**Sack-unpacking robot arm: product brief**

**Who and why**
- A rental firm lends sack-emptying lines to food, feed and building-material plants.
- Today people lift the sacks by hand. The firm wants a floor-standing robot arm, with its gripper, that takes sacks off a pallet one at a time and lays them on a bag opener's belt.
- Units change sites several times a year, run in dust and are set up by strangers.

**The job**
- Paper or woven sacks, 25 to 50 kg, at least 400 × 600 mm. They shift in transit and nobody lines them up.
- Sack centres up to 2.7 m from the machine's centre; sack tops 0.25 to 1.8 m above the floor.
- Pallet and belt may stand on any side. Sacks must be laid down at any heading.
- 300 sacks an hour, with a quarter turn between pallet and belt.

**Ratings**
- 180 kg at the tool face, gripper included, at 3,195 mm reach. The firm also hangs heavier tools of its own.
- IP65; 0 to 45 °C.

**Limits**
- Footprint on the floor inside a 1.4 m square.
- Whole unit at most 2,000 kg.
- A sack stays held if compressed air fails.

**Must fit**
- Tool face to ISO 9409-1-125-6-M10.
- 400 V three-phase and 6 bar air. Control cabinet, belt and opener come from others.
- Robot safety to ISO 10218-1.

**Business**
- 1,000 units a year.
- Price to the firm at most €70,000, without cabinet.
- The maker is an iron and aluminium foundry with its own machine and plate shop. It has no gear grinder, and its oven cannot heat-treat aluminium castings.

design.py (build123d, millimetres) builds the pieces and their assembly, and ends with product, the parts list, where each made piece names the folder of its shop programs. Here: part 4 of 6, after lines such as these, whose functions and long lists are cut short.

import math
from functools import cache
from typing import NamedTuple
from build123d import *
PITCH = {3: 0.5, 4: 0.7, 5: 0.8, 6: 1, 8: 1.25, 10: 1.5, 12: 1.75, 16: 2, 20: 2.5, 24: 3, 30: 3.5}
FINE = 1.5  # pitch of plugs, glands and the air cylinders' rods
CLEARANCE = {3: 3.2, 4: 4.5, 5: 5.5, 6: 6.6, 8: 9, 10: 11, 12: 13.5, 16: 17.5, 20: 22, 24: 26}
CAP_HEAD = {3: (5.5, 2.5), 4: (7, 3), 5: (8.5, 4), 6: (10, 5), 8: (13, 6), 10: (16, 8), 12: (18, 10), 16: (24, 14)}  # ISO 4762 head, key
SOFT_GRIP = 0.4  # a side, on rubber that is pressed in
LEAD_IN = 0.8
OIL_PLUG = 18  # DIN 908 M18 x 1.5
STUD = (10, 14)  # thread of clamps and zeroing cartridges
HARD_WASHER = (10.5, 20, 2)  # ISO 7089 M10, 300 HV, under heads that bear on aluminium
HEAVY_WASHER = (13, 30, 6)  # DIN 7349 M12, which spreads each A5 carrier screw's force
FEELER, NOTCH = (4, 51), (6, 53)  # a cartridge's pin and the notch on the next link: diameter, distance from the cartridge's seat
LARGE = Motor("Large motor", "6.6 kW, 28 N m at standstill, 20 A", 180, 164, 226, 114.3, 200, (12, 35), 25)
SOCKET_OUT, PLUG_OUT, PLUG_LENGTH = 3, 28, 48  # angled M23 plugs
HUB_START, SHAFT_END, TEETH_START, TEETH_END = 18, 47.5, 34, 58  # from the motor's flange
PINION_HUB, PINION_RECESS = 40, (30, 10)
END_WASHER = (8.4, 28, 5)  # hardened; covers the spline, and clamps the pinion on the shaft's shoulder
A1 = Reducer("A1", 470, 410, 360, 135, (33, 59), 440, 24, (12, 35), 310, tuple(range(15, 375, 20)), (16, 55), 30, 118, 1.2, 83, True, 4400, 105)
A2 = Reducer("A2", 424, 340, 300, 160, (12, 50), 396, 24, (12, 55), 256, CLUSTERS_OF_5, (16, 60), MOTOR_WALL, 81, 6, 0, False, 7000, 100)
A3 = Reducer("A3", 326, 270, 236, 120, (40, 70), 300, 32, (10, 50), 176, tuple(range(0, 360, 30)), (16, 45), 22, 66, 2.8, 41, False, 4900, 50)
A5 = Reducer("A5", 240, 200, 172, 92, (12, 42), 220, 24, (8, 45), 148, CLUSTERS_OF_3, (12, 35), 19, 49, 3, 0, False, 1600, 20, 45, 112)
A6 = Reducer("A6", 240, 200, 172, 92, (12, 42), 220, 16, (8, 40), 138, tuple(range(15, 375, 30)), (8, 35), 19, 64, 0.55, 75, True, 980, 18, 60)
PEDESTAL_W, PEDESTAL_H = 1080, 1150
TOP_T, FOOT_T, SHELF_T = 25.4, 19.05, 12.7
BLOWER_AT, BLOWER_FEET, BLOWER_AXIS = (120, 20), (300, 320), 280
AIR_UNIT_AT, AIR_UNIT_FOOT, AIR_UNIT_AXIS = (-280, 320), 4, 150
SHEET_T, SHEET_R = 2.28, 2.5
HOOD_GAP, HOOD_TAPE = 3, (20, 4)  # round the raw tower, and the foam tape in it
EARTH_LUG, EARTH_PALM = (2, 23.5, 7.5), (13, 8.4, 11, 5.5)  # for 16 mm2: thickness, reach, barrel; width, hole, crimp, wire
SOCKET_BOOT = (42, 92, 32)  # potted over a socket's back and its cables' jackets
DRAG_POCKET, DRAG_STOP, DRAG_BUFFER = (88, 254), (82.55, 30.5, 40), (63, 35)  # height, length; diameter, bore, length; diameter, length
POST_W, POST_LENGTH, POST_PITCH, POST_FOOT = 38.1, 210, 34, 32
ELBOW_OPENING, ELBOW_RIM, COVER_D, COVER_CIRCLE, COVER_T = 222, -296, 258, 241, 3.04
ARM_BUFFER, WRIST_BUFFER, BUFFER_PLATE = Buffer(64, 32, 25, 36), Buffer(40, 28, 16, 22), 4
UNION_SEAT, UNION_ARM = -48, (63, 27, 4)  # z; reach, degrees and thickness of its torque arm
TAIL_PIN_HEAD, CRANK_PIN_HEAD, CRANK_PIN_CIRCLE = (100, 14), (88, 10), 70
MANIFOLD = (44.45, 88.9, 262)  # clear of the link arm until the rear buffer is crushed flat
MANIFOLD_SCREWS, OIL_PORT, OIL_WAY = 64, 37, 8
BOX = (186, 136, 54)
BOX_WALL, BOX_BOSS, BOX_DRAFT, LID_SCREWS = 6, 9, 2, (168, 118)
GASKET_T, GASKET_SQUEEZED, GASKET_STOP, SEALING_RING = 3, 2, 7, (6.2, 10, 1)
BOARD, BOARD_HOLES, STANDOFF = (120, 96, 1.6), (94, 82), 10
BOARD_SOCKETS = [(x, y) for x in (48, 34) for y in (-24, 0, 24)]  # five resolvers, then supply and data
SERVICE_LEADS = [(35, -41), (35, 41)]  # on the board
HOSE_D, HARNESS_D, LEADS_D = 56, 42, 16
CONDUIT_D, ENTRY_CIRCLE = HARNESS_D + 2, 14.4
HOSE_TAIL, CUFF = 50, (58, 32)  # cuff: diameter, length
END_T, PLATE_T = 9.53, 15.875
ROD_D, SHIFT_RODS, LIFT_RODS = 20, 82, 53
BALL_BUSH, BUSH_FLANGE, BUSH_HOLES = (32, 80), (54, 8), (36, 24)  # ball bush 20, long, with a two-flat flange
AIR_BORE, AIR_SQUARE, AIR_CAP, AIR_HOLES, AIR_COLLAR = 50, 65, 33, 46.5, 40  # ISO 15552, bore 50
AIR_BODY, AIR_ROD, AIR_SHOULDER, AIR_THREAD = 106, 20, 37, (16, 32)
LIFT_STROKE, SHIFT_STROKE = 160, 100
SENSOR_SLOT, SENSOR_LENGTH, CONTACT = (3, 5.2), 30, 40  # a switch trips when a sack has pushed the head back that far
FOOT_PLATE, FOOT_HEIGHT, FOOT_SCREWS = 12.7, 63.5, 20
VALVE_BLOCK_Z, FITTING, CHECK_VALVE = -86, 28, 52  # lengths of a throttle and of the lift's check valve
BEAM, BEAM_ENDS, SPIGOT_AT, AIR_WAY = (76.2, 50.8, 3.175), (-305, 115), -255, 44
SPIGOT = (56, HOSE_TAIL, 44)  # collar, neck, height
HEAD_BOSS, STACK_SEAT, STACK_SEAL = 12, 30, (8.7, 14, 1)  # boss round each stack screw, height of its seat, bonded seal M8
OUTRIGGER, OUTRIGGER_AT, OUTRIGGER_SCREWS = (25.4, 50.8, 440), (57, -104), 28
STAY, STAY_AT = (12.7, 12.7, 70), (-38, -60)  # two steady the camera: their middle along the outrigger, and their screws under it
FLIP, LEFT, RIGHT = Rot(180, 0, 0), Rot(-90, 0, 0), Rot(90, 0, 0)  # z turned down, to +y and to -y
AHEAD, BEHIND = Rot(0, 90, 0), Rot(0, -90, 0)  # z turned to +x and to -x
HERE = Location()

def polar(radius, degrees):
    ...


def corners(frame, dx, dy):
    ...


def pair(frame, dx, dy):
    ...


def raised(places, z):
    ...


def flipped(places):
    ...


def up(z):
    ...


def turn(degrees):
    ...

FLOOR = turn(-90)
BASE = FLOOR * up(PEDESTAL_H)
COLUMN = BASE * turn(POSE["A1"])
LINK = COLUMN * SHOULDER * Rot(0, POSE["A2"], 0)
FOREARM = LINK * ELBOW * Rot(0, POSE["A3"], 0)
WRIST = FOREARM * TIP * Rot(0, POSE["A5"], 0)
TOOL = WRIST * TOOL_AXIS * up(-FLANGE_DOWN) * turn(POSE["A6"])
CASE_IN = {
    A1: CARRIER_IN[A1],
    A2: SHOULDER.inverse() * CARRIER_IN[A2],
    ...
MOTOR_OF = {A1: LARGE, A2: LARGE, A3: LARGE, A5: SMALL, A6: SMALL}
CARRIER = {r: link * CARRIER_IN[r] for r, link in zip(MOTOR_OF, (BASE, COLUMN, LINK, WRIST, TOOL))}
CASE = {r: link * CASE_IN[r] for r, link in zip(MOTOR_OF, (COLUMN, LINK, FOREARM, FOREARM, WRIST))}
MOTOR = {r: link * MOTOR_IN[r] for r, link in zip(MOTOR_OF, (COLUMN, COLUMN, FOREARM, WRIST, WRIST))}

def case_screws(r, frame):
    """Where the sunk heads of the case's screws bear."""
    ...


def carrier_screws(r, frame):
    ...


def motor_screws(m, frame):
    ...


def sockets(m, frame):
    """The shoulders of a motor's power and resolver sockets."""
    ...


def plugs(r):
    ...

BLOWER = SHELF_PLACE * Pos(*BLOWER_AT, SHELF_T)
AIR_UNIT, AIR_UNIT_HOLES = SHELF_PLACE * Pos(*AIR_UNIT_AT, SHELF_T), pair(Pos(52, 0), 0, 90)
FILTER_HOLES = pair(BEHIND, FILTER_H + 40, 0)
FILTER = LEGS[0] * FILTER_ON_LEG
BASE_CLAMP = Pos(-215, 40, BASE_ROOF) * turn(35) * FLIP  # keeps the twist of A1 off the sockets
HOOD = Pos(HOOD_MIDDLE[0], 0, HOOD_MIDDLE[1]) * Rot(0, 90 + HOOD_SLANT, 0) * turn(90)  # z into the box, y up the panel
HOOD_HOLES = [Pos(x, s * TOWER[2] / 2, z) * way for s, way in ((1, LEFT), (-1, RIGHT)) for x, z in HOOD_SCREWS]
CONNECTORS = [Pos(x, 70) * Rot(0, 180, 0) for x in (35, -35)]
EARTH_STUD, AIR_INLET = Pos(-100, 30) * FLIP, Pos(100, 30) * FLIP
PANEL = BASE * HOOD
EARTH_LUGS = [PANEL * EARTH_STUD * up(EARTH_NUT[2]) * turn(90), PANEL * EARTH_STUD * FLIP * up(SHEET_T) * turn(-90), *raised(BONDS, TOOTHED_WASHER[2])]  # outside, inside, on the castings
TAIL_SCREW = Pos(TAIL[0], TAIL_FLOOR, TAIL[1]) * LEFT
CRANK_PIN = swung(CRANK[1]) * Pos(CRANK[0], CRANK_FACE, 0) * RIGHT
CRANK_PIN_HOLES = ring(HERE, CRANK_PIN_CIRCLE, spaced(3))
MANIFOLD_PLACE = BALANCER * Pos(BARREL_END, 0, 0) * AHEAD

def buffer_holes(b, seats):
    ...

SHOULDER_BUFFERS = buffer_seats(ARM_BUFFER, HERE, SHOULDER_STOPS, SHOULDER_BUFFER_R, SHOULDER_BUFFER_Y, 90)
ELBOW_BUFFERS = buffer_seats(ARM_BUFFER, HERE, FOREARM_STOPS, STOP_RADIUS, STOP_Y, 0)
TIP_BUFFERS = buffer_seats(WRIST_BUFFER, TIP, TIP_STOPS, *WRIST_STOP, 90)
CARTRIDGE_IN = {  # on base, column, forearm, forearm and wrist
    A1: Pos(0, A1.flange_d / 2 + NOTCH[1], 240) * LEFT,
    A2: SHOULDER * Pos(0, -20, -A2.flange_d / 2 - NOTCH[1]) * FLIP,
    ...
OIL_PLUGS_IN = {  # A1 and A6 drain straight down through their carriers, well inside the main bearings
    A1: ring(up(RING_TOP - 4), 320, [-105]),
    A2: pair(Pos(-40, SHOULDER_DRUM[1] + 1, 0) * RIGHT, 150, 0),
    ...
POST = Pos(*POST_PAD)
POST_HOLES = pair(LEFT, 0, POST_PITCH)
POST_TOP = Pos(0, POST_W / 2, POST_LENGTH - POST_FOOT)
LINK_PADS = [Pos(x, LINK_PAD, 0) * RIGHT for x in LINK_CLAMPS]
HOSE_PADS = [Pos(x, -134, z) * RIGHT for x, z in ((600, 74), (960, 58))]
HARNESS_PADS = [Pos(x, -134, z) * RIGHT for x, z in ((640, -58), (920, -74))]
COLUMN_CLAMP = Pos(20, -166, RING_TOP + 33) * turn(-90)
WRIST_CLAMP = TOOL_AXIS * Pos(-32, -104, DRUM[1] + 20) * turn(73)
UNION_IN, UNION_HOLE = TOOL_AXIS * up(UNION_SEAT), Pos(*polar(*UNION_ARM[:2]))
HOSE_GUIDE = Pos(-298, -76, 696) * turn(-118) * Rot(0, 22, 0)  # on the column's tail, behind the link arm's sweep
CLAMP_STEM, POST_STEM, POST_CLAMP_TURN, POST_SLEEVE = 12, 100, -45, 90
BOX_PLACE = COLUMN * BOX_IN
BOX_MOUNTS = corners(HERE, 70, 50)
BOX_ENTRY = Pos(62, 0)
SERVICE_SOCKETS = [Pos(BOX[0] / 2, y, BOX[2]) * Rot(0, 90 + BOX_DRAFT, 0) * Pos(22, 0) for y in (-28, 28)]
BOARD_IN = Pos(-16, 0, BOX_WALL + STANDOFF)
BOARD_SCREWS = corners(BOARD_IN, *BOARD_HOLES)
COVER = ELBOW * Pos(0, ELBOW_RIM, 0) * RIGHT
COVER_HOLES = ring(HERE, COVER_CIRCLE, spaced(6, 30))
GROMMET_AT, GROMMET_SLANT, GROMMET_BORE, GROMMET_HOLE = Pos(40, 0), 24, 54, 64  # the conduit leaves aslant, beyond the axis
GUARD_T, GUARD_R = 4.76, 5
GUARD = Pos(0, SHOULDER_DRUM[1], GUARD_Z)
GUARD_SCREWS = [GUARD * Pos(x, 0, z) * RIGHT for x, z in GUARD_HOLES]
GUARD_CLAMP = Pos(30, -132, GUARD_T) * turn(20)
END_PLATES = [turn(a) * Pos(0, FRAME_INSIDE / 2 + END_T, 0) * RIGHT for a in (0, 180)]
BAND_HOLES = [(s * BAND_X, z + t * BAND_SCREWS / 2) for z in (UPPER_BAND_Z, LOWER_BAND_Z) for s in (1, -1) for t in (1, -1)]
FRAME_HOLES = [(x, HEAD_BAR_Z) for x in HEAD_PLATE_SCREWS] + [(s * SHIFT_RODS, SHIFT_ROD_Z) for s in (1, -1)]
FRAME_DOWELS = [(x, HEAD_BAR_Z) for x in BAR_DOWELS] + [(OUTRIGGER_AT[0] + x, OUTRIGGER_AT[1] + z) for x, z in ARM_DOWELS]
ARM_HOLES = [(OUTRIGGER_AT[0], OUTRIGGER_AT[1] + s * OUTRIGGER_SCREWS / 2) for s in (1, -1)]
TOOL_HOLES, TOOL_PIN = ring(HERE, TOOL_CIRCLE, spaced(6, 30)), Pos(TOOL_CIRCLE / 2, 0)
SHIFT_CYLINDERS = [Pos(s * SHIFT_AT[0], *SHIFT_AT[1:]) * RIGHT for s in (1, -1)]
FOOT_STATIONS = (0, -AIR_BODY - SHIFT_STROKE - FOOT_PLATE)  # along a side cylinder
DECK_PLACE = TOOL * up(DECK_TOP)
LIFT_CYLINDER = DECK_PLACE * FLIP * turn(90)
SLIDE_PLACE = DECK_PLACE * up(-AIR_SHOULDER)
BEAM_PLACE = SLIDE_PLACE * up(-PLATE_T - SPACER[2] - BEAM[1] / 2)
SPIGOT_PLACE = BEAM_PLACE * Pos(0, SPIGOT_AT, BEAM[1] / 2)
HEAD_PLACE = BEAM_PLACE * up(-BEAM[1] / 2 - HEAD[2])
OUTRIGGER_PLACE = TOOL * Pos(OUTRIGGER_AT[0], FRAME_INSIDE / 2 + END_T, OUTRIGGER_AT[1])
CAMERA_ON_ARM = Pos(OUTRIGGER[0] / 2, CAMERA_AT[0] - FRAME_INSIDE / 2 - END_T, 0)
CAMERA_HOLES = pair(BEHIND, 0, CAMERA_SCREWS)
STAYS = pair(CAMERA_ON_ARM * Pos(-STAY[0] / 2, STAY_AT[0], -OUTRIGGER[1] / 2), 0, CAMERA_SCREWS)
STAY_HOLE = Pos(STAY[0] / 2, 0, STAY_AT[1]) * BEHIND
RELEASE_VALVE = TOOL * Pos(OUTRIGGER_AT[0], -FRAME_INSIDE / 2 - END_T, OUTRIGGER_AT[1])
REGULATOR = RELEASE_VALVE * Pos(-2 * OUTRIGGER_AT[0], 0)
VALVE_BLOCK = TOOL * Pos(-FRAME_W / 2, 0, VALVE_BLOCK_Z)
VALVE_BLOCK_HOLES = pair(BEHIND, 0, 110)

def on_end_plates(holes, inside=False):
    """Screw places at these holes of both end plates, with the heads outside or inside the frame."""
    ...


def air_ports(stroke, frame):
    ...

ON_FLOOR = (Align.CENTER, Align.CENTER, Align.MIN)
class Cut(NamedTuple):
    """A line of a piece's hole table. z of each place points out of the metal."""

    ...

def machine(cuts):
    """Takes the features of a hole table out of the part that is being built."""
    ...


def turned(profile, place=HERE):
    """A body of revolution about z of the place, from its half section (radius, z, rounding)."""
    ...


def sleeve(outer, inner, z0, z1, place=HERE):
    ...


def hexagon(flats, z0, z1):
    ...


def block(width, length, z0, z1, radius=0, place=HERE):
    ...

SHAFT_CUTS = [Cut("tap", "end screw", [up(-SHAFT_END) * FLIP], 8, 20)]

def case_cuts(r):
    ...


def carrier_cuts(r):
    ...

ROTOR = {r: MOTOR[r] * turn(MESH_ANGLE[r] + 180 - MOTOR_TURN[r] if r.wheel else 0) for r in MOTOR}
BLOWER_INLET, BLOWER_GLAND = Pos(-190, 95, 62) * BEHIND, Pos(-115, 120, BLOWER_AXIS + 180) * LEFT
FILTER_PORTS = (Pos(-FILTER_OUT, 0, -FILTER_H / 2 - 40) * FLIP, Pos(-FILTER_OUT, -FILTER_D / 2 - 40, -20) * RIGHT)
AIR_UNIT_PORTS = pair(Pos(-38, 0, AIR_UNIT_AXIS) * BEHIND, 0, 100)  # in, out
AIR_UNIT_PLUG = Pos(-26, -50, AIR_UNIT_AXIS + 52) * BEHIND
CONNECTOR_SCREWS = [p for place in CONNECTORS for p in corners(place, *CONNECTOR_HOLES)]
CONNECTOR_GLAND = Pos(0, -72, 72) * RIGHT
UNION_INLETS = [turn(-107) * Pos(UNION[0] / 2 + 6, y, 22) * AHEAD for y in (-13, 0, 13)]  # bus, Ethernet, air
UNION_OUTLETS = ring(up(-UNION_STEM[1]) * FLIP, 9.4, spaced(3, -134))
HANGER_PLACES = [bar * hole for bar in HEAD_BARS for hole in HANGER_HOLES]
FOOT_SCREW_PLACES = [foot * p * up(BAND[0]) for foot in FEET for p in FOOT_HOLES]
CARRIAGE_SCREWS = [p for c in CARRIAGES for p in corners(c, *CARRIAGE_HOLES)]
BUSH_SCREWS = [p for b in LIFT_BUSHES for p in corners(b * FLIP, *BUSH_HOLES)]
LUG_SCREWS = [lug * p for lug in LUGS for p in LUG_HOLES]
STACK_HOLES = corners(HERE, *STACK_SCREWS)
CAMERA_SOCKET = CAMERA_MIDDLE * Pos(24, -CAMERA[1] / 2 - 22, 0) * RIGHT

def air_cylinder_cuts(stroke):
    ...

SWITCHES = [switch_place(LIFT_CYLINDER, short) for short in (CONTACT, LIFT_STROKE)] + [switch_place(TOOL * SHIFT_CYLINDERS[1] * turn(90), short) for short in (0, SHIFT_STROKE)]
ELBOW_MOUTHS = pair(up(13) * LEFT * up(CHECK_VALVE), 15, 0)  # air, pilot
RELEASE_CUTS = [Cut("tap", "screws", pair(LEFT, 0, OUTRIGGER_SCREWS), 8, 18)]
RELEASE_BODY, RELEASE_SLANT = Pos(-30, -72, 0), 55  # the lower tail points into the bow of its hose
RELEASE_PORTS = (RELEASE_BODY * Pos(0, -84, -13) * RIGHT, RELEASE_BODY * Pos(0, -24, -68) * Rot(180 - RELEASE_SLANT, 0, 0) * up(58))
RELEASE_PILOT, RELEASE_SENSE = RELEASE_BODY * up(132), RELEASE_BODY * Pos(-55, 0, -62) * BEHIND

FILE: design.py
def make_release_valve():
    with BuildPart() as valve:
        add([block(50, 60, 0, 34, 4, RIGHT), block(82, 82, -80, 34, 12, RELEASE_BODY), sleeve(34, 0, 34, 56, RELEASE_BODY), block(58, 58, 56, 118, 8, RELEASE_BODY)])
        add([sleeve(HOSE_TAIL, 0, -72, 0, port) for port in RELEASE_PORTS])
        add([sleeve(42, 0, -72, 0, port) for port in RELEASE_PORTS], mode=Mode.SUBTRACT)
        add([sleeve(13, 5, -14, 0, port) for port in (RELEASE_PILOT, RELEASE_SENSE)])
        machine(RELEASE_CUTS)
    return valve.part


REGULATOR_BODY = Pos(-8, -22)
REGULATOR_PORTS = pair(REGULATOR_BODY * BEHIND * up(36), 34, 0)  # in, out


def make_regulator():
    with BuildPart() as regulator:
        add(block(44, 44, -30, 30, 5, REGULATOR_BODY))
        add(turned([(0, 30), (18, 30), (14, 48), (16, 48), (16, 76, 4), (0, 76)], REGULATOR_BODY))  # bonnet and knob
        add(turned([(0, 22), (20, 22), (20, 44), (18, 44), (18, 42), (0, 42)], REGULATOR_BODY * RIGHT))  # gauge
        add([sleeve(13, 5, -14, 0, port) for port in REGULATOR_PORTS])
        machine(RELEASE_CUTS)
    return regulator.part


NODE_PORTS = [Pos(-52, y, -32) * BEHIND for y in (-30, 14)]  # the shift's switches
OUTER_PORTS = [Pos(-60, y, z) * BEHIND for y, z in ((-44, -60), (-22, -150), (22, -150), (50, -70), (0, -90))]  # release valve, rear side cylinder, vacuum switch, regulator
INNER_PORTS = [Pos(14, y, z) * AHEAD for y, z in ((-16, -44), (16, -44), (-30, -160), (-30, -125), (56, -160), (56, -125), (46, -44), (-46, -44))]  # air, bus, lift and its pilot, front side cylinder, the lift's switches


def make_valve_block():
    with BuildPart() as valves:
        add(block(204, 140, 0, 8, 6, up(-90) * BEHIND))
        add([block(124, 20, 8, 46, 2, Pos(0, y, -108) * BEHIND) for y in (-44, -22, 0, 22)])
        add([block(34, 28, 8, 46, 3, Pos(0, 50, -70) * BEHIND), block(24, 88, 8, 38, 3, Pos(0, -11, -32) * BEHIND)])  # vacuum switch, bus node
        add([sleeve(13, 5, -15, 0, port) for port in OUTER_PORTS + INNER_PORTS + NODE_PORTS])
        machine([Cut("drill", "screws", raised(VALVE_BLOCK_HOLES, 8), CLEARANCE[6], 8)])
    return valves.part


# ================================================================ standard parts
@cache
def make_cap_screw(d, length):
    head, key = CAP_HEAD[d]
    with BuildPart() as screw:
        add(turned([(0, -length), (d / 2 - 0.5, -length), (d / 2, 0.5 - length), (d / 2, 0), (head / 2, 0), (head / 2, 0.9 * d), (0.44 * head, d), (0, d)]))
        add(hexagon(key, 0.45 * d, d), mode=Mode.SUBTRACT)
    return screw.part


@cache
def make_hex_bolt(d, length):
    with BuildPart() as bolt:
        add([hexagon(1.5 * d, 0, 0.625 * d), sleeve(d, 0, -length, 0)])
    return bolt.part


@cache
def make_anchor():
    """Stud, washer and nut; the length that is bonded into the floor is left off"""
    with BuildPart() as anchor:
        add([sleeve(20, 0, -FOOT_T, 32), sleeve(37, 0, 0, 3), hexagon(30, 3, 21)])
    return anchor.part


@cache
def make_nut(d, flats, height, collar=0):
    with BuildPart() as nut:
        add([hexagon(flats, 0, height), sleeve(0.88 * flats, 0, 0, height + collar)])
        Hole(d / 2)
    return nut.part


@cache
def make_washer(bore, outside, thickness):
    with BuildPart() as washer:
        add(sleeve(outside, bore, 0, thickness))
    return washer.part


@cache
def make_dowel(d, length):
    with BuildPart() as dowel:
        Cylinder(d / 2, length, align=ON_FLOOR)
        chamfer(dowel.edges().filter_by(GeomType.CIRCLE), d / 10)
    return dowel.part


@cache
def make_face_seal(bore, cord):
    with BuildPart() as seal:
        Torus((bore + cord) / 2, cord / 2)
    return seal.part


@cache
def make_oil_plug(d=OIL_PLUG, length=12, collar=(23, 4), key=8):
    with BuildPart() as plug:
        add([sleeve(d, 0, -length, 0), sleeve(collar[0], 0, 0, collar[1])])
        add(hexagon(key, -3.5, collar[1]), mode=Mode.SUBTRACT)
    return plug.part


@cache
def make_screw_cap():
    with BuildPart() as cap:
        add([sleeve(STUD[0], 0, -STUD[1], 0), hexagon(17, 0, 7), turned([(0, 7), (17, 7), (17, 19, 5), (0, 19)])])
    return cap.part


@cache
def make_cartridge():
    """A spring inside keeps the feeler off the next link until the gauge presses it."""
    r, reach = FEELER[0] / 2, FEELER[1]
    with BuildPart() as cartridge:
        add([make_screw_cap(), turned([(0, 0), (2 * r, 0), (2 * r, 8 - reach), (r, 8 - reach), (r, r - reach), (0.3, -reach), (0, -reach)])])
    return cartridge.part


@cache
def make_buffer(b):
    with BuildPart() as buffer:
        add(block(b.length, b.width, BUFFER_PLATE, b.height, 3))
        fillet(buffer.edges().group_by(Axis.Z)[-1], 2)
        with GridLocations(b.pitch, 0, 2, 1):
            Hole(CAP_HEAD[6][0] / 2 + 0.5)
    return buffer.part


@cache
def make_buffer_plate(b):
    with BuildPart() as plate:
        add(block(b.length, b.width, 0, BUFFER_PLATE, 3))
        with GridLocations(b.pitch, 0, 2, 1):
            Hole(CLEARANCE[6] / 2)
    return plate.part


def make_drag_stop():
    d, bore, length = DRAG_STOP
    with BuildPart() as stop:
        Cylinder(d / 2, length)
        Hole(bore / 2)
        chamfer(stop.edges().filter_by(GeomType.CIRCLE), LEAD_IN)
    return stop.part


def clamp_eye(bore, stem=CLAMP_STEM):
    """The middle of a clamp's ring, with z along the hose."""
    return up(stem + bore / 2 + 4) * AHEAD


@cache
def make_clamp(bore, stem=CLAMP_STEM, length=24):
    eye, half = clamp_eye(bore, stem), length / 2
    with BuildPart() as clamp:
        add([sleeve(STUD[0], 0, -STUD[1], 0), hexagon(19, 0, stem + 2), sleeve(bore + 10, 0, -half, half, eye), block(10, bore + 34, -12, 12, 0, eye)])
        if length > bore:
            add([sleeve(bore + 20, 0, z, z + 16, eye) for z in (-half, half - 16)])  # collars
        add(sleeve(bore + 2, 0, -half, half, eye), mode=Mode.SUBTRACT)
    return clamp.part


@cache
def make_hose_cuff():
    with BuildPart() as cuff:
        add(sleeve(CUFF[0], HOSE_TAIL - 2 * SOFT_GRIP, -CUFF[1], 0))
    return cuff.part


@cache
def make_hose_clip():
    middle = up(-CUFF[1] / 2)
    worm = middle * Pos(CUFF[0] / 2 + 5, 0) * LEFT
    with BuildPart() as clip:
        add([sleeve(CUFF[0] + 1.6, CUFF[0], -6, 6, middle), block(9.6, 14, -9, 9, 3, worm), worm * hexagon(7, 9, 16)])
    return clip.part


# ================================================================ harness, hoses and air lines
class Way(NamedTuple):
    """A point on a cable's way, the body that it moves with, and the cable's heading there if that is fixed."""

    body: str
    at: Vector
    heading: Vector = None


def via(body, frame, *points):
    """Points in a frame; three more numbers give the heading."""
    plane = Plane(frame)
    return [Way(body, plane.from_local_coords(p[:3]), plane.from_local_coords(p[3:]) - plane.origin if p[3:] else None) for p in points]


def out_of(body, port):
    return via(body, port, (0, 0, 0, 0, 0, 1))


def into(body, port):
    return via(body, port, (0, 0, 0, 0, 0, -1))


def headed(ways):
    """Gives each free point the heading between its neighbours."""
    legs = [(b.at - a.at).normalized() for a, b in zip(ways, ways[1:])]
    return [w._replace(heading=(a + b if w.heading is None else w.heading).normalized()) for w, a, b in zip(ways, legs[:1] + legs, legs + legs[-1:])]


def strand(spine, slot, radius=15, slots=8, side=Vector(0.1, 1, 0.2)):
    """One cable's lane in a bundle; the last slot is the middle."""
    lane = []
    for w in headed(spine):
        side = (side - w.heading * side.dot(w.heading)).normalized()
        x, y = polar(radius * (slot < slots), 360 * slot / slots)
        lane.append(w._replace(at=w.at + side * x + w.heading.cross(side) * y))
    return lane


def backward(ways):
    return [w._replace(heading=-w.heading) for w in ways[::-1]]


def cable(d, finish, *runs):
    return {"d": d, "finish": finish, "through": [[w.body, list(w.at), list(w.heading)] for w in headed([w for run in runs for w in run])]}


def harness():
    """Power, data, tool and camera cables and the tool's air, from the base's connectors, and resolver cables, from the column's box. The former pass A1 unsheathed, with a loop in the base,
    and share its twist over 1.2 m. From the column on they run in a conduit, which is clamped on both sides of each joint and bends to three diameters at the least."""
    guard_eye, grommet = LINK * GUARD * GUARD_CLAMP * clamp_eye(HARNESS_D), LINK * COVER * GROMMET_AT * Rot(0, GROMMET_SLANT, 0)
    riser = via("base", BASE, (-335, 0, 148)) + out_of("base", BASE * BASE_CLAMP * clamp_eye(HARNESS_D))
    riser += via("base", BASE, (-90, 145, 110), (85, 205, 105), (165, 125, 60), (145, 40, 40), (55, -10, 70), (0, 0, 180, 0, 0, 1)) + via("column", COLUMN, (0, 0, 400, 0, 0, 1))
    bow = via("column", COLUMN, (3, -16, 447), (10, -58, 474))
    arm = [
        *out_of("column", COLUMN * COLUMN_CLAMP * clamp_eye(HARNESS_D)), *via("column", COLUMN, (50, -287, 442), (128, -364, 425)),
        *via("link arm", LINK, (-181, -395, 136), (-117, -377, -13)), *out_of("link arm", guard_eye),
        *via("link arm", LINK, (320, -245, -30), (1040, -203, 0), (1228, -195, 0), (1327, -225, 0)), *out_of("link arm", grommet),
        *via("forearm", FOREARM, (30, -432, 81), (158, -507, 75)),
    ]
    rear, front = (out_of("forearm", FOREARM * pad * clamp_eye(HARNESS_D)) for pad in HARNESS_PADS)
    forearm = [
        *via("forearm", FOREARM, (325, -449, 21), (480, -230, -44)), *rear, *via("forearm", FOREARM, (795, -171, -84, 1, 0, 0)), *front,
        *via("forearm", FOREARM, (1062, -226, -78, 8, -6, 0), (1180, -321, -74, 9, -5, 1)),
        *via("wrist", WRIST, (89, -345, -52, 10, 3, 2), (201, -253, -30, 5, 9, 1)), *out_of("wrist", WRIST * WRIST_CLAMP * clamp_eye(HARNESS_D)),
    ]
    loom = via("column", BOX_PLACE * BOX_ENTRY, (0, 0, 14, 0, 0, -1), (0, 0, -48, 0, 0, -1)) + via("column", COLUMN, (-262, -62, 520), (-190, -101, 520, 1, 0, 0), (-75, -99, 515, 1, 0, 0))

    def pin(connector, k):
        return out_of("base", BASE * HOOD * CONNECTORS[connector] * Pos(0, 15 * k - 30, -SOCKET_BOOT[2]) * FLIP)

    def board(k):
        start, lane = out_of("column", BOX_PLACE * BOARD_IN * Pos(*BOARD_SOCKETS[k], BOARD[2])), strand(loom, k, ENTRY_CIRCLE / 2, 6, Plane(BOX_PLACE).x_dir)
        arch = (start[0].at + lane[0].at) / 2 + start[0].heading * (22 if k < 3 else 30)
        return [*start, Way("column", arch), *lane]

    def plug(r, k):
        return into(MOTOR_BODY[r], plugs(r)[k] * up(PLUG_OUT) * AHEAD * up(PLUG_LENGTH))

    def to_arm(slot):
        return strand(riser + bow + arm + forearm, slot)

    def from_loom(slot, *points):
        return via("column", COLUMN, *points) + to_arm(slot)[len(riser + bow):]

    def to_elbow(lane, k):
        return lane[:-len(forearm)] + via("forearm", FOREARM, (280, -420, 110 + 14 * k), (254 + 9 * k, -110, 192), (254 + 9 * k, -34, 188, 0, 1, 0), (254 + 9 * k, -6, 188, 0, 1, 0))

    def union(k):
        return into("wrist", WRIST * UNION_IN * UNION_INLETS[k])

    bus, ethernet, air = (out_of("tool", WRIST * UNION_IN * outlet) for outlet in UNION_OUTLETS)
    black = "black rubber"
    return [
        cable(12, black, pin(0, 0), strand(riser, 1), via("column", COLUMN, (20, 58, 491), (1, 99, 529)), plug(A1, 0)),
        cable(12, black, pin(0, 1), strand(riser, 5), via("column", COLUMN, (54, -11, 469), (143, 85, 519), (217, 149, 529)), plug(A2, 0)),
        cable(12, black, pin(0, 2), to_elbow(to_arm(8), 0), via("forearm", FOREARM, (251, 80, 91), (244, 71, -91), (191, 127, -145)), plug(A3, 0)),
        cable(10, black, pin(0, 3), to_arm(2), via("wrist", WRIST, (219, -22, -43), (183, 66, -34), (132, 105, 43), (91, 127, 83)), plug(A5, 0)),
        cable(10, black, pin(0, 4), to_arm(3), via("wrist", WRIST, (228, -23, -23), (192, 43, -12)), plug(A6, 0)),
        cable(6, black, board(0), via("column", COLUMN, (-1, -41, 555), (16, 69, 589)), plug(A1, 1)),
        cable(6, black, board(1), via("column", COLUMN, (21, -41, 545), (101, 78, 566), (202, 148, 567), (215, 222, 557)), plug(A2, 1)),
        cable(6, black, board(2), to_elbow(from_loom(5, (-16, -93, 491)), 1), via("forearm", FOREARM, (264, 77, 90), (250, 90, -70), (185, 179, -147)), plug(A3, 1)),
        cable(6, black, board(3), from_loom(1, (-10, -108, 496)), via("wrist", WRIST, (228, -19, -34), (186, 69, -22), (142, 125, 40), (105, 177, 90)), plug(A5, 1)),
        cable(6, black, board(4), from_loom(4, (-4, -112, 485)), via("wrist", WRIST, (238, -20, -10), (198, 52, 12)), plug(A6, 1)),
        cable(6, black, board(5), via("column", COLUMN, (-22, -64, 509), (-1, 14, 480)), backward(headed(pin(1, 0) + strand(riser, 3)))),
        cable(7, black, pin(1, 2), to_arm(0), union(0)),
        cable(7, black, pin(1, 4), to_arm(7), union(1)),
        cable(8, BLUE, out_of("base", BASE * HOOD * AIR_INLET * up(-16) * FLIP), to_arm(6), union(2)),
        cable(7, black, bus, via("tool", TOOL, (-26, 10, -116)), into("tool", VALVE_BLOCK * INNER_PORTS[1])),
        cable(7, black, ethernet, via("tool", TOOL, (70, 40, -138), (148, 150, -159)), into("tool", OUTRIGGER_PLACE * CAMERA_ON_ARM * CAMERA_SOCKET)),
        cable(8, BLUE, air, via("tool", TOOL, (-26, -10, -116)), into("tool", VALVE_BLOCK * INNER_PORTS[0])),
        cable(CONDUIT_D, "black plastic", arm, forearm),
    ]


EARTH_ENDS = [lug * Pos(EARTH_LUG[1], 0, EARTH_LUG[2] / 2) * AHEAD for lug in EARTH_LUGS]


def short_leads():
    """The bonding straps, the leads of the service sockets and those of the stroke switches"""
    black = "black rubber"
    straps = [
        cable(7, EARTH, out_of("base", EARTH_ENDS[1]), via("base", BASE, (-442, -96, 130), (-339, -90, 145)), into("base", EARTH_ENDS[2])),
        cable(7, EARTH, out_of("column", EARTH_ENDS[3]), via("column", COLUMN, (-29, -290, 395), (130, -351, 375)), via("link arm", LINK, (-246, -240, 61)), into("link arm", EARTH_ENDS[4])),
    ]
    service = [
        cable(4, black, out_of("column", BOX_PLACE * socket * up(-9) * FLIP), via("column", BOX_PLACE * BOARD_IN, (x + 22, y, 24, -1, 0, 0), (x, y, BOARD[2], 0, 0, -1)))
        for socket, (x, y) in zip(SERVICE_SOCKETS, SERVICE_LEADS)
    ]
    ends = [switch * Pos(0, 1) * way * up(SENSOR_LENGTH / 2) for switch, way in zip(SWITCHES, (FLIP, HERE) * 2)]
    switches = [
        cable(3, black, out_of("deck", ends[0]), via("deck", TOOL, (-50, 22, -287)), via("tool", TOOL, (-54, 80, -190)), into("tool", VALVE_BLOCK * INNER_PORTS[6])),
        cable(3, black, out_of("deck", ends[1]), via("deck", TOOL, (-51, -30, -283)), via("tool", TOOL, (-54, -96, -191)), into("tool", VALVE_BLOCK * INNER_PORTS[7])),
        cable(3, black, out_of("tool", ends[2]), via("tool", TOOL, (-207, 46, -361), (-212, -11, -150)), into("tool", VALVE_BLOCK * NODE_PORTS[0])),
        cable(3, black, out_of("tool", ends[3]), via("tool", TOOL, (-203, 48, -361), (-211, 21, -150)), into("tool", VALVE_BLOCK * NODE_PORTS[1])),
    ]
    return [*straps, *service, *switches]


def floor_cables():
    """The motor, data and earth cables and those of blower and dump valve, which lead to the cabinet, and the air line from the shop's main through the air unit."""
    black = "black rubber"
    starts = [(22, PANEL * CONNECTORS[0] * CONNECTOR_GLAND, 10), (12, PANEL * CONNECTORS[1] * CONNECTOR_GLAND, -10), (7, EARTH_ENDS[0], -24)]
    supply, outlet, coils = (out_of("base", AIR_UNIT * port) for port in (*AIR_UNIT_PORTS, AIR_UNIT_PLUG))

    def to_floor(d, y, lane=0):
        return via("base", FLOOR, (-570, y + 20, 260, 0, 0, -1), (lane - 680, y + 300, d / 2, 0, 1, 0))

    def over_edge(y):
        return via("base", FLOOR, (-570, 2 * y, PEDESTAL_H - 10, 0, 0, -1))

    return [
        *[cable(d, black, out_of("base", port), over_edge(y), to_floor(d, y, y)) for d, port, y in starts],
        cable(12, "#c9bd4a plastic", out_of("base", BLOWER * BLOWER_GLAND), via("base", FLOOR, (-90, 250, 770), (-400, 200, 520)), to_floor(12, 170)),
        cable(6, black, coils, via("base", FLOOR, (-500, 275, 460)), to_floor(6, 260)),
        cable(8, BLUE, supply, via("base", FLOOR, (-500, 360, 430)), to_floor(8, 330)),
        cable(8, BLUE, out_of("base", PANEL * AIR_INLET * up(22)), over_edge(30), via("base", FLOOR, (-530, 200, 600)), backward(outlet)),
    ]

def hoses():
    """Blower to filter, filter to release valve, and on to the vacuum beam. The loop that hangs by the filter pays out as A1 turns.
    The hose is wire-spiral polyurethane, which may bend to a radius of its diameter. A clamp on the column's tail takes it behind the balancer, out of the link arm's sweep"""
    post_eye = COLUMN * POST * POST_TOP * turn(POST_CLAMP_TURN) * clamp_eye(HOSE_D, POST_STEM)
    main = [
        out_of("base", FILTER * FILTER_PORTS[1]), via("base", BASE, (-694, -741, -332), (-762, -902, -523), (-671, -920, -711), (-476, -851, -756), (-301, -746, -548), (-215, -680, -205), (30, -538, 78)),
        via("column", COLUMN, (-345, 300, 440), (-410, 275, 700), (-385, 270, 870)), via("column", post_eye, *[(0, 0, s * POST_SLEEVE / 2, 0, 0, 1) for s in (-1, 1)]),
        via("column", COLUMN, (-190, 84, 926), (-189, 23, 878), (-274, -50, 764)), out_of("column", COLUMN * HOSE_GUIDE * clamp_eye(HOSE_D)),
        via("column", COLUMN, (-368, -268, 700), (-339, -388, 647), (-225, -467, 567), (16, -465, 537)),
        via("link arm", LINK, (91, -444, 91), (348, -427, 8)), *[out_of("link arm", LINK * pad * clamp_eye(HOSE_D)) for pad in LINK_PADS],
        via("link arm", LINK, (974, -431, 105), (1260, -391, 298), (1530, -300, 190)),
        via("forearm", FOREARM, (20, -200, 275), (304, -176, 202)), *[out_of("forearm", FOREARM * pad * clamp_eye(HOSE_D)) for pad in HOSE_PADS],
        via("wrist", WRIST, (47, -315, 183), (350, -640, 141)),
        via("tool", TOOL, (17, -612, -6)), into("tool", RELEASE_VALVE * RELEASE_PORTS[0]),
    ]
    slack = via("tool", TOOL, (2, -414, -242), (-63, -453, -267)) + via("deck", TOOL, (-129, -439, -298), (-164, -383, -333)) + via("head", TOOL, (-145, -318, -372), (-26, -263, -439))
    return [
        cable(HOSE_D, HOSE, out_of("base", BLOWER * BLOWER_INLET), via("base", FLOOR, (-374, 36, 401), (-595, -272, 427)), into("base", FILTER * FILTER_PORTS[0])),
        cable(HOSE_D, HOSE, *main),
        cable(HOSE_D, HOSE, out_of("tool", RELEASE_VALVE * RELEASE_PORTS[1]), slack, into("head", SPIGOT_PLACE * up(SPIGOT[2]))),
    ]


def air_lines():
    """From the valve block to the release valve's pilot and suction side, and to both ports of each cylinder; the lift goes down through the regulator."""
    outer, inner = ([out_of("tool", VALVE_BLOCK * port) for port in ports] for ports in (OUTER_PORTS, INNER_PORTS))
    front, rear = ([into("tool", port) for port in raised(air_ports(SHIFT_STROKE, TOOL * c), FITTING)] for c in SHIFT_CYLINDERS)
    lift, pilot = (into("deck", LIFT_ELBOW * mouth) for mouth in ELBOW_MOUTHS)
    runs = [
        (outer[0], via("tool", TOOL, (-225, -110, -110), (-150, -240, 10), (-20, -258, 85)), into("tool", RELEASE_VALVE * RELEASE_PILOT)),
        (outer[1], via("tool", TOOL, (-220, -30, -262), (-167, -39, -315)), rear[0]),
        (outer[2], via("tool", TOOL, (-225, 70, -250), (-175, 125, -290)), rear[1]),
        (outer[3], via("tool", TOOL, (-238, 5, -165), (-210, -150, -175), (-125, -246, -170)), into("tool", RELEASE_VALVE * RELEASE_SENSE)),
        (inner[2], via("tool", TOOL, (-61, -64, -293)), lift),
        (inner[3], via("tool", TOOL, (-64, -49, -246), (-60, -23, -297)), pilot),
        (outer[4], via("tool", TOOL, (-237, -71, -150), (-180, -189, -96)), into("tool", REGULATOR * REGULATOR_PORTS[0])),
        (out_of("tool", REGULATOR * REGULATOR_PORTS[1]), via("tool", TOOL, (-150, -182, -139), (-108, -123, -168), (-103, -38, -183)), into("deck", LIFT_FITTING * up(FITTING))),
        (inner[4], via("tool", TOOL, (0, 110, -270), (130, 30, -275)), front[0]),
        (inner[5], via("tool", TOOL, (0, 120, -225), (130, 133, -265)), front[1]),
    ]
    return [cable(6, BLUE, *run) for run in runs]


# ================================================================ the product
ORANGE, BLACK, GREY, BLUE, HOSE = "#f0591e paint", "black paint", "#566470 paint", "#2c5fc4 plastic", "#dcd3c3 plastic"
EARTH, URETHANE = "#9db32c plastic", "#d8cfae plastic"
AXES, OFFSET, IN_LINE, HOLLOW = (A1, A2, A3, A5, A6), (A1, A3, A6), (A2, A5), (A1, A6)
LARGE_AXES, SMALL_AXES = AXES[:3], AXES[3:]
CARRIER_BODY = dict(zip(AXES, ("base", "column", "link arm", "wrist", "tool")))
CASE_BODY = dict(zip(AXES, ("column", "link arm", "forearm", "forearm", "wrist")))
MOTOR_BODY = dict(zip(AXES, ("column", "column", "forearm", "wrist", "wrist")))
END_WASHER_SEAT = up(PINION_RECESS[1] - TEETH_END) * FLIP
LIFT_ELBOW, LIFT_FITTING = air_ports(LIFT_STROKE, LIFT_CYLINDER)
FITTINGS = [p for c in SHIFT_CYLINDERS for p in air_ports(SHIFT_STROKE, TOOL * c)] + [LIFT_FITTING]
OIL_PLUGS = [(r, CASE[r] * CASE_IN[r].inverse() * p) for r in AXES for p in OIL_PLUGS_IN[r]]
CARTRIDGES = [link * CARTRIDGE_IN[r] for r, link in zip(AXES, (BASE, COLUMN, FOREARM, FOREARM, WRIST))]
BUFFERS = [LINK * p for p in SHOULDER_BUFFERS] + [FOREARM * p for p in ELBOW_BUFFERS]
WRIST_BUFFERS = [FOREARM * p for p in TIP_BUFFERS]
HARNESS_CLAMPS = [LINK * GUARD * GUARD_CLAMP, *[FOREARM * p for p in HARNESS_PADS], BASE * BASE_CLAMP, COLUMN * COLUMN_CLAMP, WRIST * WRIST_CLAMP]
STACK_SEATS = [HEAD_PLACE * p * up(STACK_SEAT) * FLIP for p in STACK_HOLES]
DOWEL_PLACES = [TOOL * plate * Pos(*p, END_T) for plate in END_PLATES for p in FRAME_DOWELS[:2]] + [TOOL * END_PLATES[0] * Pos(*p) for p in FRAME_DOWELS[2:]]
BEAM_PLUGS = [BEAM_PLACE * Pos(0, y, 0) * way for y, way in zip(BEAM_ENDS, (RIGHT, LEFT))]
HOSE_ENDS = [BLOWER * BLOWER_INLET, *[FILTER * p for p in FILTER_PORTS], *[RELEASE_VALVE * p for p in RELEASE_PORTS], SPIGOT_PLACE * up(SPIGOT[2])]
LID = BOX_PLACE * up(BOX[2] + GASKET_SQUEEZED)


def within(frame, places, lift=0):
    return [frame * p * up(lift) for p in places]


# Socket cap screws, class 12.9: (diameter, length), and where each head bears. Screws, studs and plain nuts are set with threadlocker.
# On cast aluminium they are tightened to 48 kN at most at A5's carrier (85 MPa under the washers), 30 kN at A3's case and 16 kN at the cases of A5 and A6.
# With a scatter of 1.4, 5% of settling and a friction of 0.15, these joints hold 4300, 14700, 4300 and 2900 N m: 1.2 times the drive's peak or more.
SCREWS = {
    **{f"{r.axis} case screw": (r.case_screw, case_screws(r, CASE[r])) for r in AXES},
    **{f"{r.axis} carrier screw": (r.carrier_screw, carrier_screws(r, CARRIER[r])) for r in AXES},
    **{f"{r.axis} motor screw": (MOTOR_OF[r].screw, motor_screws(MOTOR_OF[r], MOTOR[r])) for r in AXES},
    "Pinion screw": ((8, 20), [ROTOR[r] * END_WASHER_SEAT * up(END_WASHER[2]) for r in OFFSET]),
    "Blower screw": ((10, 20), corners(BLOWER * up(8), *BLOWER_FEET)),
    "Filter screw": ((6, 12), within(FILTER, FILTER_HOLES, 5)),
    "Connector box screw": ((6, 16), within(BASE, HOOD_HOLES, HOOD_GAP + SHEET_T)),
    "Socket screw": ((4, 12), within(PANEL, CONNECTOR_SCREWS, 4)),
    "Earth screw": ((8, 25), [EARTH_LUGS[1] * up(EARTH_LUG[0])]),
    "Bonding screw": ((8, 16), raised(EARTH_LUGS[2:], EARTH_LUG[0])),
    "Buffer screw": ((6, 12), raised(buffer_holes(ARM_BUFFER, BUFFERS) + buffer_holes(WRIST_BUFFER, WRIST_BUFFERS), BUFFER_PLATE)),
    "Converter box screw": ((6, 16), within(BOX_PLACE, BOX_MOUNTS, BOX_WALL + SEALING_RING[2])),
    "Board screw": ((3, 8), within(BOX_PLACE, BOARD_SCREWS, BOARD[2])),
    "Lid screw": ((4, 12), corners(LID * up(SHEET_T), *LID_SCREWS)),
    "Post screw": ((10, 50), within(COLUMN * POST, POST_HOLES, POST_W)),
    "Tail pin screw": ((16, 55), [COLUMN * TAIL_SCREW]),
    "Crank pin screw": ((8, 25), within(LINK * CRANK_PIN, CRANK_PIN_HOLES, CRANK_PIN_HEAD[1])),
    "Manifold screw": ((10, 60), corners(MANIFOLD_PLACE * up(MANIFOLD[0]), MANIFOLD_SCREWS, MANIFOLD_SCREWS)),
    "Guard screw": ((8, 16), within(LINK, GUARD_SCREWS, GUARD_T)),
    "Cover screw": ((6, 12), within(LINK * COVER, COVER_HOLES, COVER_T)),
    "Union screw": ((8, 20), [WRIST * UNION_IN * UNION_HOLE * up(UNION_ARM[2])]),
    "Air unit screw": ((6, 16), within(AIR_UNIT, AIR_UNIT_HOLES, AIR_UNIT_FOOT)),
    "Regulator screw": ((8, 25), within(REGULATOR, RELEASE_CUTS[0].places, END_T)),
    "Tool screw": ((10, 35), within(TOOL, flipped(TOOL_HOLES), PLATE_T + HARD_WASHER[2])),
    "Hanger screw": ((10, 45), within(TOOL, HANGER_PLACES, HARD_WASHER[2])),
    "Frame screw": ((8, 25), within(TOOL, on_end_plates(FRAME_HOLES))),
    "Band screw": ((6, 20), within(TOOL, on_end_plates(BAND_HOLES))),
    "Bracket screw": ((8, 25), within(TOOL, on_end_plates(ARM_HOLES, inside=True))),
    "Camera screw": ((8, 35), within(OUTRIGGER_PLACE * CAMERA_ON_ARM, CAMERA_HOLES, OUTRIGGER[0])),
    "Upper stay screw": ((6, 65), within(OUTRIGGER_PLACE, STAYS, OUTRIGGER[1])),
    "Lower stay screw": ((6, 25), within(OUTRIGGER_PLACE, [stay * STAY_HOLE for stay in STAYS], STAY[0])),
    "Valve block screw": ((6, 20), within(VALVE_BLOCK, VALVE_BLOCK_HOLES, 8)),
    "Foot screw": ((6, 20), within(TOOL, FOOT_SCREW_PLACES)),
    "Side cylinder screw": ((8, 25), [p for c in SHIFT_CYLINDERS for end in (up(FOOT_PLATE), up(FOOT_STATIONS[1]) * FLIP) for p in corners(TOOL * c * end, AIR_HOLES, AIR_HOLES)]),
    "Lift cylinder screw": ((8, 30), corners(LIFT_CYLINDER * up(PLATE_T), AIR_HOLES, AIR_HOLES)),
    "Carriage screw": ((6, 25), within(DECK_PLACE, flipped(CARRIAGE_SCREWS), PLATE_T)),
    "Lower bush screw": ((5, 35), within(DECK_PLACE, BUSH_SCREWS[:8], BUSH_FLANGE[1])),
    "Upper bush screw": ((5, 20), within(DECK_PLACE, BUSH_SCREWS[8:], BUSH_FLANGE[1])),
    "Lug screw": ((8, 30), within(DECK_PLACE, LUG_SCREWS, PLATE_T)),
    "Rod screw": ((8, 25), pair(SLIDE_PLACE * FLIP * up(PLATE_T), 0, 2 * LIFT_RODS)),
    "Stack screw": ((8, 150), raised(STACK_SEATS, STACK_SEAL[2])),
}
WASHERS = {"A5 carrier washer": "A5 carrier screw", "Tool washer": "Tool screw", "Hanger washer": "Hanger screw"}
WASHER_SIZES = dict(zip(WASHERS, (HEAVY_WASHER, HARD_WASHER, HARD_WASHER)))


def screws(name):
    size, places = SCREWS[name]
    return [place * make_cap_screw(*size) for place in places]


def washers(name):
    size = WASHER_SIZES[name]
    return [place * up(-size[2]) * make_washer(*size) for place in SCREWS[WASHERS[name]][1]]


def copies(name, first, last=None):
    """The names of copies 1 to first, or first to last."""
    return [f"{name}-{k}" for k in (range(first, last + 1) if last else range(1, first + 1))]


def every(*names):
    """The names of all copies of these screws and washers."""
    return [copy for name in names for copy in copies(name, len(SCREWS[WASHERS.get(name, name)][1]))]


def motor_copies(r):
    """The fixed parts of an axis's motor, and its rotor."""
    m = MOTOR_OF[r]
    k = (LARGE_AXES if m is LARGE else SMALL_AXES).index(r) + 1
    return [f"{m.name} {part}-{k}" for part in ("housing", "stator", "brake", "resolver", "O-ring", "shaft seal")] + copies(f"{m.name} bearing", 2 * k - 1, 2 * k), f"{m.name} rotor-{k}"


def case_copies(r):
    return [f"{r.axis} {part}-1" for part in ("reducer case", "output seal", "case O-ring")]


def carrier_copies(r):
    return [f"{r.axis} reducer carrier-1", *copies(f"{r.axis} main bearing", 2)]


def carrier_ring(r):
    return [] if r.wheel else [f"Carrier O-ring-{IN_LINE.index(r) + 1}"]


def pinion_copies(r):
    return [f"{name}-{OFFSET.index(r) + 1}" for name in ("Pinion", "Pinion washer", "Pinion screw")] if r.wheel else []


def two_of(name, r):
    return copies(name, 2 * AXES.index(r) + 1, 2 * AXES.index(r) + 2)


def one_of(name, r):
    return [f"{name}-{AXES.index(r) + 1}"]


def oil_plugs(r):
    return {f"Oil plug-{k}": place for k, (owner, place) in enumerate(OIL_PLUGS, 1) if owner is r}


def buffer_copies(k):
    name, n = ("Buffer", k) if k <= len(BUFFERS) else ("Wrist buffer", k - len(BUFFERS))
    return [f"{name}-{n}", f"{name} plate-{n}", *copies("Buffer screw", 2 * k - 1, 2 * k)]


def bond_copies(k):
    return [f"Toothed washer-{k}", f"Earth lug-{k + 2}", f"Bonding screw-{k}"]


def axis_of(place):
    return list(Plane(place).z_dir)


def made(name, material, finish):
    return {name: {"folder": name.lower().replace(" ", "_"), "material": material, "finish": finish}}


def bought(name, material, finish, grams, threads=()):
    return {"bought": name, "material": material, "finish": finish, "grams": round(grams, 2), "threads": list(threads)}


def thread(male, d, place, z0, z1, pitch=0):
    return {"male": male, "d": d, "pitch": pitch or PITCH[d], "from": list((place * up(z0)).position), "to": list((place * up(z1)).position)}


def tapped(cuts):
    return [thread(False, cut.d, place, 0, -cut.depth, cut.pitch) for cut in cuts if cut.kind == "tap" for place in cut.places]


def motor_pieces(m):
    name, grams = f"AC servo motor {m.flange}, 400 V, {m.rating}, 4500 rpm at most, with 24 V brake and resolver", 1000 * m.kg
    return {
        f"{m.name} housing": bought(name, "aluminium", BLACK, 0.23 * grams, [thread(True, 23, socket, 0, 12, 1) for socket in sockets(m, HERE)]),
        f"{m.name} stator": bought(name, "electrical steel", "copper", 0.33 * grams),
        f"{m.name} rotor": bought(name, "steel", "steel", 0.28 * grams, tapped(SHAFT_CUTS)),
        f"{m.name} bearing": bought(name, "bearing steel", "steel", 200),
        f"{m.name} brake": bought(name, "steel", "blackened steel", 0.12 * grams),
        f"{m.name} resolver": bought(name, "steel", "brass", 250),
        f"{m.name} O-ring": bought(name, "rubber NBR", "black rubber", 3),
        f"{m.name} shaft seal": bought(name, "rubber FKM", "black rubber", 12),
    }


def reducer_pieces(r):
    name, grams = f"{'hollow ' * r.hollow}cycloidal reducer {r.flange_d}, {r.rated} N m, with main bearings{' and drain port' * r.hollow}", 1000 * r.kg
    return {
        f"{r.axis} reducer case": bought(name, "steel", ORANGE, 0.33 * grams, tapped(case_cuts(r))),
        f"{r.axis} reducer carrier": bought(name, "steel", "blackened steel", 0.37 * grams, tapped(carrier_cuts(r))),
        f"{r.axis} cycloid disc": bought(name, "bearing steel", "steel", 0.09 * grams),
        f"{r.axis} crankshaft": bought(name, "steel", "steel", 0.02 * grams),
        f"{r.axis} input gear": bought(name, "steel", "steel", (0.04 if r.wheel else 0.008) * grams),
        f"{r.axis} main bearing": bought(name, "bearing steel", "chrome", 0.005 * grams),
        f"{r.axis} output seal": bought(name, "rubber FKM", "black rubber", 40),
        f"{r.axis} case O-ring": bought(name, "rubber NBR", "black rubber", 8),
    }


def air_cylinder_pieces(kind, stroke):
    name = f"ISO air cylinder {AIR_BORE} x {stroke}, magnetic piston, 1178 N at 6 bar"
    return {
        f"{kind} cylinder": bought(name, "aluminium", "anodised aluminium", 850 + 3 * stroke, tapped(air_cylinder_cuts(stroke))),
        f"{kind} piston": bought(name, "chromed steel C45", "chrome", 370 + 2.5 * stroke, [thread(True, AIR_THREAD[0], up(AIR_SHOULDER), 0, AIR_THREAD[1], FINE)]),
    }


def buffer_pieces(kind, b):
    name, area = f"polyurethane stop buffer {b.length} x {b.width} x {b.height}, 95 Shore A, on a steel plate", b.length * b.width
    return {kind: bought(name, "TPU", URETHANE, area * b.height / 1100), f"{kind} plate": bought(name, "steel", "zinc steel", area / 33)}
